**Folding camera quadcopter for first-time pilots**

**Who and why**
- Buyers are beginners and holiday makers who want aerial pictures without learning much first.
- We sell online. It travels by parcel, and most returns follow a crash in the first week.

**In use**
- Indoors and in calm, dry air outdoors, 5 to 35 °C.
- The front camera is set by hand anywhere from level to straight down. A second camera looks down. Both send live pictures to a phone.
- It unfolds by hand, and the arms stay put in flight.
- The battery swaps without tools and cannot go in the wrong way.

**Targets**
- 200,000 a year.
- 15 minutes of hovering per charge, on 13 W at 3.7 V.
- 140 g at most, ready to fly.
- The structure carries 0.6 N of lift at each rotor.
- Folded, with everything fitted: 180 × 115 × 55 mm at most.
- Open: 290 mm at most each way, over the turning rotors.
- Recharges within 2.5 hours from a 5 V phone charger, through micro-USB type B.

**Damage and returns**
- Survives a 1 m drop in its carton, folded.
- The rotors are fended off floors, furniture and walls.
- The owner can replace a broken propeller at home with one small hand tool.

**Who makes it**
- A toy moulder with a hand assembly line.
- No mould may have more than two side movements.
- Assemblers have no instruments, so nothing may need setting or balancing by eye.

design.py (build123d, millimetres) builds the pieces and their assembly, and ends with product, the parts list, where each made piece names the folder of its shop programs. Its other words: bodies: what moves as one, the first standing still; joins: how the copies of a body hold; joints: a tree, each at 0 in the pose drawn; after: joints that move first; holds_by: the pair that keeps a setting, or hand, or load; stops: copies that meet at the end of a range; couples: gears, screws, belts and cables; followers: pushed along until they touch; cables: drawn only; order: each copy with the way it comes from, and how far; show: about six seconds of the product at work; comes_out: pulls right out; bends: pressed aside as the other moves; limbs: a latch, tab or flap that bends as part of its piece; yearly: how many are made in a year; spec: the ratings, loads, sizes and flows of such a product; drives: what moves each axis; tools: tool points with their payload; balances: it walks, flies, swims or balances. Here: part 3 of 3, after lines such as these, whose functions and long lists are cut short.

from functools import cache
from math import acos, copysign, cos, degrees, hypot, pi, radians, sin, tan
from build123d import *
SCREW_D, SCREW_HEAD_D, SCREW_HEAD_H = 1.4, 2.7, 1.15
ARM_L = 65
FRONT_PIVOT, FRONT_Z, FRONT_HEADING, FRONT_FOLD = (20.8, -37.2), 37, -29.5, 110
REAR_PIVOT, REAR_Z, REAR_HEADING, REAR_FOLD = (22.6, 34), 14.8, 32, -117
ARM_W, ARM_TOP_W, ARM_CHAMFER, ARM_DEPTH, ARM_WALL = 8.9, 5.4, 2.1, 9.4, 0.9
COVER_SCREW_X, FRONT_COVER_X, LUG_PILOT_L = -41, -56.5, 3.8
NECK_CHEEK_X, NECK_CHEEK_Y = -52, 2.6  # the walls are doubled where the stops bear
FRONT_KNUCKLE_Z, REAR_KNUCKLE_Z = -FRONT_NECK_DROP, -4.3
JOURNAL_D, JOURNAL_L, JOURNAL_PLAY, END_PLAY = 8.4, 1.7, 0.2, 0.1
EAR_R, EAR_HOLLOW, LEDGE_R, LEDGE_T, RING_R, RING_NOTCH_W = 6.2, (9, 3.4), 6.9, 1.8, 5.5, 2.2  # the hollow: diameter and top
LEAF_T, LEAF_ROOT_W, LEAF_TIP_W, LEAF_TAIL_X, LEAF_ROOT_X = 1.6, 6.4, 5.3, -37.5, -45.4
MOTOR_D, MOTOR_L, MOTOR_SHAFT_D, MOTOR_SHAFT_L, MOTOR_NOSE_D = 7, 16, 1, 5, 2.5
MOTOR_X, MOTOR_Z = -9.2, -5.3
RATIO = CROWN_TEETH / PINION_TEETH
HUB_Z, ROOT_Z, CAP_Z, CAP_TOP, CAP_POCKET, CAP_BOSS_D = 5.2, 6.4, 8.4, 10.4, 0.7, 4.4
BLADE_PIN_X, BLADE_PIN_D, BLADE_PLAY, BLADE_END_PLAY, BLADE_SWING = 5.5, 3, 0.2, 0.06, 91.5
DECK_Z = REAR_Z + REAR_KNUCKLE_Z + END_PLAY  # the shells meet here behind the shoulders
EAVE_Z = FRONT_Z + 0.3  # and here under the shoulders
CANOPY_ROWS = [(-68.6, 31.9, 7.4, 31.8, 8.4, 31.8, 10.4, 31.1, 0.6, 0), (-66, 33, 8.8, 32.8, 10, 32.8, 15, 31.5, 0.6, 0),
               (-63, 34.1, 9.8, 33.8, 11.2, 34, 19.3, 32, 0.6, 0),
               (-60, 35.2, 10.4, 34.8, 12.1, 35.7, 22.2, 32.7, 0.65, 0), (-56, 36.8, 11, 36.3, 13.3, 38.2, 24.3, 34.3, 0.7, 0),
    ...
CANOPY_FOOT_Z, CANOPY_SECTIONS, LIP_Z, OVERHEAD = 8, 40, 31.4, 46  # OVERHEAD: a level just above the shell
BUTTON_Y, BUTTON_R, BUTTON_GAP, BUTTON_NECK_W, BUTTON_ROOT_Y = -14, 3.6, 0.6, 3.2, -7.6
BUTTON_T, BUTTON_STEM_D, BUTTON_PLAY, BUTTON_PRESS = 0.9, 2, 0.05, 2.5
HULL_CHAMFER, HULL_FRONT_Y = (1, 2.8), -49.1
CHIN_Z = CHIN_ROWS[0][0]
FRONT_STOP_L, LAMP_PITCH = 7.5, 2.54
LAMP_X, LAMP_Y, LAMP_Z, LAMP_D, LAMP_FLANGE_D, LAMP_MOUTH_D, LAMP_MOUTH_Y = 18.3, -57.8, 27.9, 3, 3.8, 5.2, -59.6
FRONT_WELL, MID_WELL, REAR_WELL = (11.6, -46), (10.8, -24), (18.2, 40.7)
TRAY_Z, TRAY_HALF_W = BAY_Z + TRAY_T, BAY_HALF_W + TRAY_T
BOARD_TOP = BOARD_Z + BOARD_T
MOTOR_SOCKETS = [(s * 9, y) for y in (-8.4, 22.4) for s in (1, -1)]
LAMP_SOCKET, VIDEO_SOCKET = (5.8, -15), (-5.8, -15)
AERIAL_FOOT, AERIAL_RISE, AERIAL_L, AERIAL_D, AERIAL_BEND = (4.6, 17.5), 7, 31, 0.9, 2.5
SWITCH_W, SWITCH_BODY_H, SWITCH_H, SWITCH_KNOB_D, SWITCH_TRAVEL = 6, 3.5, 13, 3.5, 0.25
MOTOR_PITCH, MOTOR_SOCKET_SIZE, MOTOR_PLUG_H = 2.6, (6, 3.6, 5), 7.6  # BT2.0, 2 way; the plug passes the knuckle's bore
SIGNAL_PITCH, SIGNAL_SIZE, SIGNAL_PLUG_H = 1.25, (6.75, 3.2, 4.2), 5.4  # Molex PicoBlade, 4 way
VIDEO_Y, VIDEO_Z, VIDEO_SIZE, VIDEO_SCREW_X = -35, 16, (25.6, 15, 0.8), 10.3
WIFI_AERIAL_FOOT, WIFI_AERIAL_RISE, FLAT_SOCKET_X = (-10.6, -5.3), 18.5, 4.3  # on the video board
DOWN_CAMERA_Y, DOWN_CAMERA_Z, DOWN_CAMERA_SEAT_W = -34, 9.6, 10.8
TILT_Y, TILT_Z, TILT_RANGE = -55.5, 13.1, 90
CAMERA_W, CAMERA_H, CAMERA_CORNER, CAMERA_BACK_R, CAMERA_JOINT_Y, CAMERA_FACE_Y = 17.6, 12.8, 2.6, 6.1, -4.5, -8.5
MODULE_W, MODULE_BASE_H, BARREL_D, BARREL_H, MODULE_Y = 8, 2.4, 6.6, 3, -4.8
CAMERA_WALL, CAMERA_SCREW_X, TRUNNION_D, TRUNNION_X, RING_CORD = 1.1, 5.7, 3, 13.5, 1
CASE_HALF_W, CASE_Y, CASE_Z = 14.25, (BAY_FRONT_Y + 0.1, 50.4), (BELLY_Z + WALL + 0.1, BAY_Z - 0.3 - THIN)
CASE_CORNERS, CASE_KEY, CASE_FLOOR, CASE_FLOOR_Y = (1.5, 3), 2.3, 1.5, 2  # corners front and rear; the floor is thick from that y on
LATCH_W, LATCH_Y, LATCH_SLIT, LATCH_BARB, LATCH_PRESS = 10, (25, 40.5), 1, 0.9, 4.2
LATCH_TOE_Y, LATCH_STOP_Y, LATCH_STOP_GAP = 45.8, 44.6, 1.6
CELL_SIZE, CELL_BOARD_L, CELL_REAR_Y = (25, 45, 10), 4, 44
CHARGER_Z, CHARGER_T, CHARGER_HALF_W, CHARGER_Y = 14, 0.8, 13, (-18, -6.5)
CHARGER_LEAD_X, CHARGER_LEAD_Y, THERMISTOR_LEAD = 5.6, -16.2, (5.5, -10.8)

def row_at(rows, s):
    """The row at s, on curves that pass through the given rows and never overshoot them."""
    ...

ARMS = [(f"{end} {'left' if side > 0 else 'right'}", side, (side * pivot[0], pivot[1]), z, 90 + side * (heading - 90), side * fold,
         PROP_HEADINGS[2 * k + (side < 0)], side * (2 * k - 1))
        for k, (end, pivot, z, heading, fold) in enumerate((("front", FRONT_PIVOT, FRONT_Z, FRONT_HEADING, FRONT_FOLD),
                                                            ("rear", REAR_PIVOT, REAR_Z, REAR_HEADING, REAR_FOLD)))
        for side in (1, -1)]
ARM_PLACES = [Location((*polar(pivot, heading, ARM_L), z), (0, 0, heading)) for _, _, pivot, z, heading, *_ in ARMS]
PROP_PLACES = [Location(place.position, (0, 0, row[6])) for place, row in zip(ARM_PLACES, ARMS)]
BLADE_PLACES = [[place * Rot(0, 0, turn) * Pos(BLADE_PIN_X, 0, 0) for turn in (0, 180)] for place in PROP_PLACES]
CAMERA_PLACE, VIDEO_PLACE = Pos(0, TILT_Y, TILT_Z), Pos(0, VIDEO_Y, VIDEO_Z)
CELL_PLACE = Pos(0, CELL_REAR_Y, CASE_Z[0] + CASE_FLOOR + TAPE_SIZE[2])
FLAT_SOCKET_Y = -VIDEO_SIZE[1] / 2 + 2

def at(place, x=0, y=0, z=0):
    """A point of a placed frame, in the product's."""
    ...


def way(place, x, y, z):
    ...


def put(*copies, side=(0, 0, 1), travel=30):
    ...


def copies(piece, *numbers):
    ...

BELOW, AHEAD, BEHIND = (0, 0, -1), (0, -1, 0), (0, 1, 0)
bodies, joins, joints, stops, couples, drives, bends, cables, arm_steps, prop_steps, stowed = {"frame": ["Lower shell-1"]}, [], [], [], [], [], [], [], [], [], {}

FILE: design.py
for n, ((name, side, pivot, z, heading, fold, prop_heading, sense), place) in enumerate(zip(ARMS, ARM_PLACES), 1):
    front, pair = n <= 2, (2 * n - 1, 2 * n)
    beam_copy, cover_copy = (f"{'Front' if front else 'Rear'} arm{word}-{1 + (side < 0)}" for word in ("", " cover"))
    blades = copies("Blade A" if sense < 0 else "Blade B", *((1, 2) if front else (3, 4)))
    bodies[f"{name} arm"] = [beam_copy, cover_copy, f"Guard-{n}", f"Motor can-{n}", f"Detent leaf-{n}", f"Cover screw-{n}", *copies("Pod screw", *pair),
                             *copies("Bush", *pair)]
    bodies[f"{name} motor"] = [f"Motor shaft-{n}", f"Pinion-{n}"]
    bodies[f"{name} rotor"] = [f"Rotor shaft-{n}", f"Crown gear-{n}", f"Hub-{n}", f"Hub cap-{n}", f"Hub screw-{n}"]
    joins += [[f"Guard-{n}", beam_copy, "snap"], [f"Bush-{pair[0]}", beam_copy, "press"], [f"Bush-{pair[1]}", cover_copy, "press"],
              [f"Pinion-{n}", f"Motor shaft-{n}", "press"], [f"Crown gear-{n}", f"Rotor shaft-{n}", "press"], [f"Hub-{n}", f"Rotor shaft-{n}", "press"]]
    # Stowed for folding: the front blades point outward side by side, the rear ones lie along their arm.
    turn, swings = (90, (-90, 90)) if front else (-12 * side, (12 * side, 0))
    stowed[name] = {f"{name} rotor": sense * (heading + turn - prop_heading), f"{name} blade 1": swings[0], f"{name} blade 2": swings[1]}
    joints += [{"name": f"{name} fold", "type": "hinge", "on": "frame", "moves": f"{name} arm", "at": [*pivot, z - ARM_DEPTH / 2], "axis": [0, 0, 1 if fold > 0 else -1],
                "range": [0, abs(fold)], "holds_by": [f"Detent leaf-{n}", "Lower shell-1"], "lifted": True},
               {"name": f"{name} rotor", "type": "hinge", "on": f"{name} arm", "moves": f"{name} rotor", "at": at(place), "axis": [0, 0, sense]},
               {"name": f"{name} motor", "type": "hinge", "on": f"{name} arm", "moves": f"{name} motor", "at": at(place, MOTOR_X, 0, MOTOR_Z),
                "axis": way(place, sense, 0, 0)}]
    stops += [{"joint": f"{name} fold", "at": end, "between": [beam_copy, "Lower shell-1"]} for end in (0, abs(fold))]
    bends.append([f"Detent leaf-{n}", "Lower shell-1"])
    couples.append({"follows": f"{name} motor", "drive": f"{name} rotor", "ratio": RATIO, "between": [f"Pinion-{n}", f"Crown gear-{n}"]})
    drives.append({"joint": f"{name} rotor", "by": [f"Motor can-{n}", f"Motor shaft-{n}"], "rated": 0.0034, "peak": 0.005, "speed": 57000})
    for k, (blade, blade_place) in enumerate(zip(blades, BLADE_PLACES[n - 1]), 1):
        bodies[f"{name} blade {k}"] = [blade]
        joints.append({"name": f"{name} blade {k}", "type": "hinge", "on": f"{name} rotor", "moves": f"{name} blade {k}", "at": at(blade_place, z=ROOT_Z + 1),
                       "axis": [0, 0, 1], "range": [-BLADE_SWING, BLADE_SWING], "holds_by": "load"})
        stops += [{"joint": f"{name} blade {k}", "at": end, "between": [blade, f"Hub-{n}"]} for end in (-BLADE_SWING, BLADE_SWING)]
    arm_steps.append([
        {"group": f"{name} motor", "steps": [{"put": [f"Motor can-{n}", f"Motor shaft-{n}"]}, put(f"Pinion-{n}", side=way(place, 1, 0, 0), travel=8)]},
        {"group": f"{name} spindle", "steps": [{"put": [f"Rotor shaft-{n}"]}, put(f"Crown gear-{n}", side=BELOW, travel=12)]},
        {"group": f"{name} cover", "steps": [{"put": [cover_copy]}, put(f"Bush-{pair[1]}", travel=10)]},
        {"group": f"{name} arm", "steps": [{"put": [beam_copy]}, put(f"Bush-{pair[0]}", side=BELOW, travel=12), put(f"@{name} spindle", side=BELOW),
                                           put(f"@{name} motor", side=BELOW),  # its plug goes up through the knuckle
                                           put(f"Detent leaf-{n}", side=BELOW), put(f"@{name} cover", side=BELOW),
                                           put(f"Cover screw-{n}", *copies("Pod screw", *pair), side=BELOW, travel=12)]}])
    prop_steps += [put(f"Hub-{n}", travel=10), put(*blades, travel=10), put(f"Hub cap-{n}", travel=10), put(f"Hub screw-{n}", travel=10)]

for joint in joints:  # the lower pair folds first
    end, hand, kind = joint["name"].split()[:3]
    if kind == "fold":
        joint["after"] = {**stowed[f"rear {hand}"], **({f"rear {hand} fold": abs(REAR_FOLD), **stowed[f"front {hand}"]} if end == "front" else {})}


def lead(d, finish, *stretches):
    """A cable from stretches (body, place, rows), whose rows are a point and, where it matters, a direction."""
    return {"d": d, "finish": finish, "through": [[body, at(place, *row[:3]), *([way(place, *row[3])] if row[3:] else [])] for body, place, rows in stretches
                                                  for row in rows]}


# Supply rails
#   VBAT  3.7 V from the cell through its protection board, the charge board and the 15 A power connector; 3.5 A hovering, 10.5 A with all four
#         motors at their limit; the protection opens at 20 A
#   +3V0  3.0 V, 60 mA, from the flight board's regulator: controller, radio, inertial sensor, barometer
#   VCAM  VBAT through the flight board's high-side switch, 0.35 A: the video board, which feeds both cameras
#   VBUS  5 V, up to 0.63 A, from the micro-USB socket to the cartridge's switching charger, which gives the cell 0.67 A
# Loads and inputs
#   Motors 1 to 4: 1.1 A hovering, 2.1 A at full throttle on a full cell; low-side transistors Q1 to Q4 with flywheel diodes; 9 A sockets J2 to J5; AWG 26 leads
#     A shunt under each transistor tells the controller that motor's current. It holds it to 2.5 A, and stops all four if one stays there for 0.3 s.
#     Red and white leads are plus, and go to the outboard pins; the leads' colours tell the motor's sense.
#   Lamps 1 and 2: 15 mA each; transistor Q5; socket J6; two leads each
#   Video board: socket J7; supply, return and two serial leads; a flat cable to each camera, with a loop that lets it be plugged outside the shell
#   Power switch: an input of the controller, which cuts all four transistors; the sensors stand on the flight board itself
X, Y, Z, MINUS_X, MINUS_Y, MINUS_Z = (1, 0, 0), (0, 1, 0), (0, 0, 1), (-1, 0, 0), (0, -1, 0), (0, 0, -1)
HERE, MOTOR_LEAD_D, SIGNAL_LEAD_D, FLAT_CABLE_T = Pos(), 0.8, 0.55, 0.2
for (name, side, pivot, z, *_, sense), place, (socket_x, socket_y) in zip(ARMS, ARM_PLACES, MOTOR_SOCKETS):
    for s, colour in zip((1, -1), ("red", "blue") if sense < 0 else ("white", "black")):
        t, x, y, plug_z, pair = s * side, abs(pivot[0]), pivot[1], BOARD_TOP + MOTOR_PLUG_H, MOTOR_LEAD_D / 2 + 0.02
        front = y < 0
        mouth, neck = (FRONT_KNUCKLE_Z, -4.5) if front else (REAR_KNUCKLE_Z, -6.05)
        in_arm = [(MOTOR_X - MOTOR_L + 0.4, -t * 1.4, MOTOR_Z, MINUS_X), (COVER_SCREW_X + 5, -t * 2.6, -6), (COVER_SCREW_X, -t * 2.8, -6, MINUS_X),
                  (LEAF_ROOT_X, -t * 2.8, -6, MINUS_X), (NECK_CHEEK_X, -t * 1.2, neck), (-ARM_L + 3, -t * pair, neck, MINUS_X),
                  (-ARM_L, -t * pair, mouth + JOURNAL_L - (1.9 if front else 0.4), Z)]
        pin_x = abs(socket_x) + s * MOTOR_PITCH / 2
        if front:
            inside = [(x - 2.7, y - s * pair, EAVE_Z + 1.7, MINUS_X), (x - RING_R, y - s * pair, EAVE_Z + 1.7, MINUS_X), (12.2 + s * pair, y + 5, EAVE_Z + 0.8, Y),
                      (13.5 + s * 0.1, MID_WELL[1], EAVE_Z - 1.3 + s * pair, Y), (pin_x, socket_y - 3.4, plug_z + 3, Y)]
        else:
            y, low, riser, high = y - s * pair, DECK_Z + 3.8, TRAY_HALF_W + 0.5, TRAY_Z + 1.6
            inside = [(x - 2.5, y, low, MINUS_X), (riser + 2.5, y, low, MINUS_X), (riser, y, low + 2.5, Z), (riser, y, high - 2.5, Z),
                      (riser - 2.5, y, high, MINUS_X), (pin_x + 2.7, y, high, MINUS_X),
                      (pin_x, y, high + 2.7, Z), (pin_x, y, plug_z - 2, Z), (pin_x, socket_y + 3.4, plug_z + 3, MINUS_Y)]
        inside = [(side * p[0], p[1], p[2], (side * p[3][0], *p[3][1:])) for p in [*inside, (pin_x, socket_y, plug_z - 0.2, MINUS_Z)]]
        cables.append(lead(MOTOR_LEAD_D, f"{colour} plastic", (f"{name} arm", place, in_arm), ("frame", HERE, inside)))

signal_z, video_top = BOARD_TOP + SIGNAL_PLUG_H, VIDEO_Z + VIDEO_SIZE[2]
for k, colour in enumerate(("red", "black", "red", "black")):
    side, y, level = 1 if k < 2 else -1, LAMP_SOCKET[1] + (k - 1.5) * SIGNAL_PITCH, signal_z + 2.2 + 0.7 * k
    cables.append(lead(SIGNAL_LEAD_D, f"{colour} plastic", ("frame", HERE, [
        (side * LAMP_X, LAMP_Y + 2, LAMP_Z + (k % 2 - 0.5) * LAMP_PITCH, Y), (side * 14.5, -52.4, LAMP_Z + 0.6 + k % 2, (-side, 0, 0)),
        (LAMP_SOCKET[0] * (0.5 + 0.5 * side), -44, level - 1.5, Y),
        (LAMP_SOCKET[0], -30, level, Y), (LAMP_SOCKET[0], y - 2.4 - 0.7 * k, level, Y), (LAMP_SOCKET[0], y, signal_z - 0.2, MINUS_Z)])))
for k, colour in enumerate(("red", "black", "yellow", "white")):
    x, y, level = VIDEO_SOCKET[0], VIDEO_SOCKET[1] + (k - 1.5) * SIGNAL_PITCH, signal_z + 2.2 + 0.7 * k
    cables.append(lead(SIGNAL_LEAD_D, f"{colour} plastic", ("frame", HERE, [
        (x + 1.2 * k - 1, VIDEO_Y + 6, video_top, Z), (x + 0.4 * k, VIDEO_Y + 6, BOARD_TOP + 2, Z), (x, VIDEO_Y + 12, level, Y), (x, y - 2.4 - 0.7 * k, level, Y),
        (x, y, signal_z - 0.2, MINUS_Z)])))


def plugged(x):
    """The end of a flat cable, down from its loop and into a socket on top of the video board."""
    y, z = VIDEO_Y + FLAT_SOCKET_Y, video_top + 0.6
    return [(x, y - 4, CHIN_Z + 3, MINUS_Z), (x, y - 4, z + 2, MINUS_Z), (x, y - 1.5, z, Y), (x, y, z, Y)]


cables += [
    lead(FLAT_CABLE_T, "amber plastic", ("camera", CAMERA_PLACE, [(0, MODULE_Y + MODULE_BASE_H, 0, Y), (0, 3.5, 2.9, Y), (0, 5, 3.1, Y), (0, 5.7, 4.6, Z)]),
         ("frame", HERE, [(0, TILT_Y + 2.5, CHIN_Z - 0.5, Z), (0, TILT_Y + 2.5, CHIN_Z + 1.5, Z), (-1.5, HULL_FRONT_Y, CHIN_Z + 6, Y), *plugged(-FLAT_SOCKET_X)])),
    lead(FLAT_CABLE_T, "amber plastic",
         ("frame", HERE, [(0, DOWN_CAMERA_Y - 2, DOWN_CAMERA_Z + MODULE_BASE_H, Z), (1, DOWN_CAMERA_Y - 5, VIDEO_Z - 2.5, MINUS_Y),
                          (3, HULL_FRONT_Y + 4, VIDEO_Z - 2.5, MINUS_Y), (FLAT_SOCKET_X, HULL_FRONT_Y + 2, VIDEO_Z, Z), (FLAT_SOCKET_X, HULL_FRONT_Y + 2, CHIN_Z + 4, Z),
                          (FLAT_SOCKET_X, HULL_FRONT_Y + 3.3, CHIN_Z + 5.5, Y), *plugged(FLAT_SOCKET_X)])),
    *[lead(d, f"{colour} plastic", ("battery", HERE,
                                    [(x, CELL_REAR_Y - CELL_SIZE[1] - CELL_BOARD_L, CELL_PLACE.position.Z + 2.8, MINUS_Y), (*hole, CHARGER_Z, Z)]))
      for x, hole, d, colour in ((-CHARGER_LEAD_X, (-CHARGER_LEAD_X, CHARGER_LEAD_Y), 1.3, "red"), (CHARGER_LEAD_X, (CHARGER_LEAD_X, CHARGER_LEAD_Y), 1.3, "black"),
                                 (0, THERMISTOR_LEAD, SIGNAL_LEAD_D, "white"))]]

GREY, BLACK = "#505154 plastic", "#2a2a2c plastic"
MOTOR, SWITCH = "coreless motor 7 x 16 (7016), shaft 1, 3.7 V, 1.8 A, 19000 rpm/V, 0.5 ohm", "tactile switch 6 x 6 x 13, surface mount, 1.6 N"
CAMERA, VIDEO = "camera module 1080p, 8 x 8, 90 degree lens, 2.8 V 0.1 W, on a flat cable", "Wi-Fi video module for two cameras, 3.7 V 1 W"
CELL = "lithium polymer pouch cell 102549, 3.7 V, 1100 mAh, 25 C, with 20 A protection board and thermistor"
AERIAL = f"insulated solid wire {AERIAL_D} x {AERIAL_L}, as a 2.4 GHz aerial"


def moulded(name, material, finish, **more):
    return {name: {"folder": name.lower().replace(" ", "_"), "material": material, "finish": finish, **more}}


def bought(name, what, material, finish, grams, **more):
    return {name: {"bought": what, "material": material, "finish": finish, "grams": grams, **more}}


SPOOL_UP = {f"{row[0]} rotor": 1440 for row in ARMS}
product = {
    "name": "Folding camera quadcopter",
    "yearly": 200000,
    "pieces": {
        **{name: entry for piece in ("Lower shell", "Top shell", "Front arm", "Rear arm", "Front arm cover", "Rear arm cover", "Hub", "Hub cap",
                                     "Camera bezel", "Camera cheek", "Battery case", "Battery lid", "Battery tray")
           for name, entry in moulded(piece, "ABS", GREY).items()},
        **moulded("Camera housing", "ABS", BLACK), **moulded("Guard", "PP", GREY), **moulded("Blade A", "PP", GREY), **moulded("Blade B", "PP", GREY),
        **moulded("Detent leaf", "acetal (POM)", BLACK, flexible=True),
        **moulded("Crown gear", "acetal (POM)", "white plastic"),
        "Rotor shaft": {"folder": "rotor_shaft", "material": "stainless steel 304", "finish": "stainless steel"},
        "Flight board": {"folder": "flight_board", "material": "FR4", "finish": "green"},
        "Charge board": {"folder": "charge_board", "material": "FR4", "finish": "green"},
        "Barometer frame": {"folder": "barometer_frame", "material": "foam", "finish": "black foam"},
        "Barometer pad": {"folder": "barometer_pad", "material": "foam", "finish": "black foam"},
        "Cell tape": {"folder": "cell_tape", "material": "foam", "finish": "white foam"},
        **{f"{name} screw": {"bought": f"TAPPING {SCREW_D}x{length}"}
           for name, length in (("Shell", 6), ("Pod", 8), ("Cover", 6), ("Hub", 4), ("Camera", 5), ("Cheek", 5), ("Board", 4))},
        "Friction ring": {"bought": f"ORING {TRUNNION_D}x{RING_CORD}"},
        **bought("Motor can", MOTOR, "steel, nickel plated", "nickel", 2.7), **bought("Motor shaft", MOTOR, "stainless steel", "steel", 0.15),
        **bought("Pinion", "brass motor pinion, module 0.3, 9 teeth, bore 0.98, 3 wide", "brass", "brass", 0.14),
        **bought("Bush", "sintered bronze bush 2 x 4 x 2.5", "sintered bronze", "bronze", 0.15),
        **bought("Camera module", CAMERA, "plastic", "black plastic", 0.5), **bought("Camera lens", CAMERA, "glass", "#1d3a36 glass", 0.05),
        **bought("Lamp", "LED 3 mm white, 3 V 15 mA", "epoxy", "clear", 0.1),
        **bought("Motor socket", "BT2.0 keyed header, 2 way, 9 A", "PA6", "white plastic", 0.2),
        **bought("Motor plug", "BT2.0 keyed plug, 2 way, 9 A", "PA6", "white plastic", 0.25),
        **bought("Signal socket", "Molex PicoBlade header 53047-0410, 4 way, 1 A", "PA6", "white plastic", 0.1),
        **bought("Signal plug", "Molex PicoBlade plug 51021-0400, 4 way, 1 A", "PA6", "white plastic", 0.08),
        **bought("Power switch", SWITCH, "PA6", "black plastic", 0.25), **bought("Switch knob", SWITCH, "POM", "grey plastic", 0.13),
        **bought("Power connector", "battery blade connector, male, 2 way, 4 mm pitch, 15 A", "PA6 and plated brass", "black plastic", 0.8),
        **bought("Battery socket", "battery blade socket, female, 2 way, 4 mm pitch, 15 A", "PA6 and plated bronze", "black plastic", 0.4),
        **bought("Charger coil", "shielded power coil 3 x 3 x 1.5, 2.2 uH, 1.5 A, surface mount", "ferrite and copper", "grey plastic", 0.06),
        **bought("Radio aerial", AERIAL, "copper wire in pvc", "grey plastic", 0.06),
        **bought("Video board", VIDEO, "FR4", "green", 1.2), **bought("Video processor", VIDEO, "epoxy", "black plastic", 0.15),
        **bought("Wi-Fi shield", VIDEO, "tinplate", "nickel", 0.3), **bought("Flat cable socket", VIDEO, "plastic", "white plastic", 0.05),
        **bought("Wi-Fi aerial", f"{AERIAL} for Wi-Fi", "copper wire in pvc", "black plastic", 0.06),
        **bought("Cell", CELL, "foil pouch, lithium polymer", "silver foil", 24),
        **bought("Cell protection", CELL, "circuit board under polyimide tape", "yellow tape", 0.8)},
    "bodies": {**bodies,
               "camera": ["Camera housing-1", "Camera bezel-1", "Camera module-1", "Camera lens-1", *copies("Camera screw", 1, 2)],
               "battery": ["Battery case-1", "Battery lid-1", "Cell-1", "Cell protection-1", "Charge board-1", "Charger coil-1", "Battery socket-1",
                           *copies("Cell tape", 1, 2)],
               "switch knob": ["Switch knob-1"]},
    "joins": [*joins, *[[lamp, "Lower shell-1", "glue"] for lamp in copies("Lamp", 1, 2)], ["Camera module-1", "Camera bezel-1", "glue"],
              ["Camera module-2", "Lower shell-1", "glue"], ["Wi-Fi aerial-1", "Video board-1", "solder"],
              *[[part, "Flight board-1", "solder"]
                for part in (*copies("Motor socket", 1, 2, 3, 4), *copies("Signal socket", 1, 2), "Power switch-1", "Power connector-1", "Radio aerial-1")],
              *[[f"{kind} plug-{n}", f"{kind} socket-{n}", "press"] for kind, count in (("Motor", 4), ("Signal", 2)) for n in range(1, count + 1)],
              *[["Barometer frame-1", other, "glue"] for other in ("Flight board-1", "Barometer pad-1")],
              ["Battery socket-1", "Charge board-1", "solder"], ["Charger coil-1", "Charge board-1", "solder"],
              ["Battery lid-1", "Battery case-1", "weld"],  # ultrasonic; the energy director, which melts away, is not drawn
              ["Cell protection-1", "Cell-1", "glue"],  # its maker welds it to the cell's tabs and tapes it down
              *[[f"Camera lens-{n}", f"Camera module-{n}", "glue"] for n in (1, 2)],
              *[[tape, other, "glue"] for tape in copies("Cell tape", 1, 2) for other in ("Battery case-1", "Cell-1")]],
    "joints": [*joints,
               {"name": "camera tilt", "type": "hinge", "on": "frame", "moves": "camera", "at": at(CAMERA_PLACE), "axis": [1, 0, 0], "range": [0, TILT_RANGE],
                "holds_by": ["Friction ring-1", "Camera housing-1"]},
               {"name": "battery slide", "type": "slide", "on": "frame", "moves": "battery", "at": [0, CASE_Y[1], CHARGER_Z], "axis": [0, 1, 0], "range": [0, 66],
                "comes_out": True, "after": {"battery latch": LATCH_PRESS}, "holds_by": ["battery latch", "Lower shell-1"]},
               {"name": "switch travel", "type": "slide", "on": "frame", "moves": "switch knob", "at": [0, BUTTON_Y, BOARD_TOP + SWITCH_H], "axis": [0, 0, -1],
                "range": [0, SWITCH_TRAVEL]}],
    "limbs": [{"name": "battery latch", "of": "Battery case-1",
               "box": [[-LATCH_W / 2 - 0.3, LATCH_Y[0], 0], [LATCH_W / 2 + 0.3, LATCH_TOE_Y + 0.3, CASE_Z[0] + CASE_FLOOR + 0.2]],
               "at": [0, LATCH_Y[0], CASE_Z[0] + CASE_FLOOR / 2], "axis": [1, 0, 0], "range": [0, LATCH_PRESS]},
              {"name": "power button", "of": "Top shell-1",
               "box": [[-BUTTON_R - BUTTON_GAP / 2, BUTTON_Y - BUTTON_R - BUTTON_GAP / 2, BOARD_TOP + SWITCH_H], [BUTTON_R + BUTTON_GAP / 2, BUTTON_ROOT_Y, OVERHEAD]],
               "at": [0, BUTTON_ROOT_Y, row_at(CANOPY_ROWS, BUTTON_ROOT_Y)[1] - BUTTON_T / 2], "axis": [1, 0, 0], "range": [0, BUTTON_PRESS]}],
    "followers": [{"joint": "switch travel", "between": ["Switch knob-1", "power button"], "toward": -1}],
    "stops": [*stops, *[{"joint": "camera tilt", "at": end, "between": ["Camera housing-1", "Lower shell-1"]} for end in (0, TILT_RANGE)],
              {"joint": "battery slide", "at": 0, "between": ["Battery case-1", "Battery tray-1"]}],
    "couples": couples,
    "drives": drives,
    "bends": bends,

    "tools": [{"on": "Camera lens-1", "at": at(CAMERA_PLACE, y=CAMERA_FACE_Y), "payload_kg": 0}],  # it carries nothing but its cameras
    "balances": True,
    "cables": cables,
    "order": [
        *[step for steps in arm_steps for step in steps],
        {"group": "camera", "steps": [{"put": ["Camera bezel-1"]}, put("Camera module-1", "Camera lens-1", side=BEHIND, travel=12),
                                      put("Camera housing-1", side=BEHIND, travel=15), put(*copies("Camera screw", 1, 2), side=BEHIND, travel=12),
                                      *[put(f"{piece}-{n}", side=side, travel=10)
                                        for piece in ("Friction ring", "Camera cheek") for n, side in ((1, X), (2, MINUS_X))]]},
        {"group": "video board", "steps": [{"put": ["Video board-1", "Video processor-1", "Wi-Fi shield-1", *copies("Flat cable socket", 1, 2)]},
                                           put("Wi-Fi aerial-1", travel=10)]},
        {"group": "flight board", "steps": [{"put": ["Flight board-1"]}, put(*copies("Motor socket", 1, 2, 3, 4), *copies("Signal socket", 1, 2), travel=10),
                                            put("Power switch-1", "Switch knob-1", travel=10),
                                            put("Power connector-1", side=BELOW, travel=10), put("Radio aerial-1", "Barometer frame-1", travel=10),
                                            put("Barometer pad-1", travel=10)]},
        {"group": "charge board", "steps": [{"put": ["Charge board-1"]}, put("Battery socket-1", travel=10), put("Charger coil-1", side=BELOW, travel=10)]},
        {"group": "battery", "steps": [{"put": ["Battery case-1"]}, put(*copies("Cell tape", 1, 2)), put("Cell-1", "Cell protection-1"), put("@charge board"),
                                       put("Battery lid-1")]},
        {"put": ["Lower shell-1"]},
        put("@camera", side=BELOW), put(*copies("Cheek screw", 1, 2)), put(*copies("Lamp", 1, 2), side=AHEAD, travel=15),
        put("Camera module-2", "Camera lens-2", travel=35), put("@video board"), put(*copies("Board screw", 5, 6)),
        *[put(f"@{row[0]} arm", travel=45) for row in ARMS],
        put("Battery tray-1", travel=40),  # the rear plugs go up through its wings
        put("@flight board"), put(*copies("Board screw", 1, 2, 3, 4)),
        put(*copies("Motor plug", 1, 2, 3, 4), *copies("Signal plug", 1, 2), travel=20),
        put("Top shell-1", travel=40), put(*copies("Shell screw", 1, 2, 3, 4, 5, 6), side=BELOW),
        put(*copies("Guard", 1, 2, 3, 4), travel=15), *prop_steps,
        put("@battery", side=BEHIND, travel=70)],
    "show": [{"move": {**stowed["rear left"], **stowed["rear right"], **stowed["front left"], **stowed["front right"]}, "seconds": 0.5},
             {"move": {"rear left fold": abs(REAR_FOLD), "rear right fold": abs(REAR_FOLD)}, "seconds": 0.7},
             {"move": {"front left fold": FRONT_FOLD, "front right fold": FRONT_FOLD}, "seconds": 0.7},
             {"move": {"front left fold": 0, "front right fold": 0}, "seconds": 0.7},
             {"move": {"rear left fold": 0, "rear right fold": 0}, "seconds": 0.7},
             {"move": {"camera tilt": 60, **{joint: 0 for pose in stowed.values() for joint in pose}}, "seconds": 0.6},
             {"light": True, "seconds": 0.3},
             {"move": SPOOL_UP, "seconds": 2.5, "steady": True}],
    "spec": {"grams": 120, "size": [240, 230, 50], "volts": 3.7, "watts": 13, "run_hours": 0.25,
             "loads": [{"on": f"Hub-{n}", "newtons": 0.6, "way": [0, 0, 1], "at": at(place, z=ROOT_Z)} for n, place in enumerate(PROP_PLACES, 1)]},
}
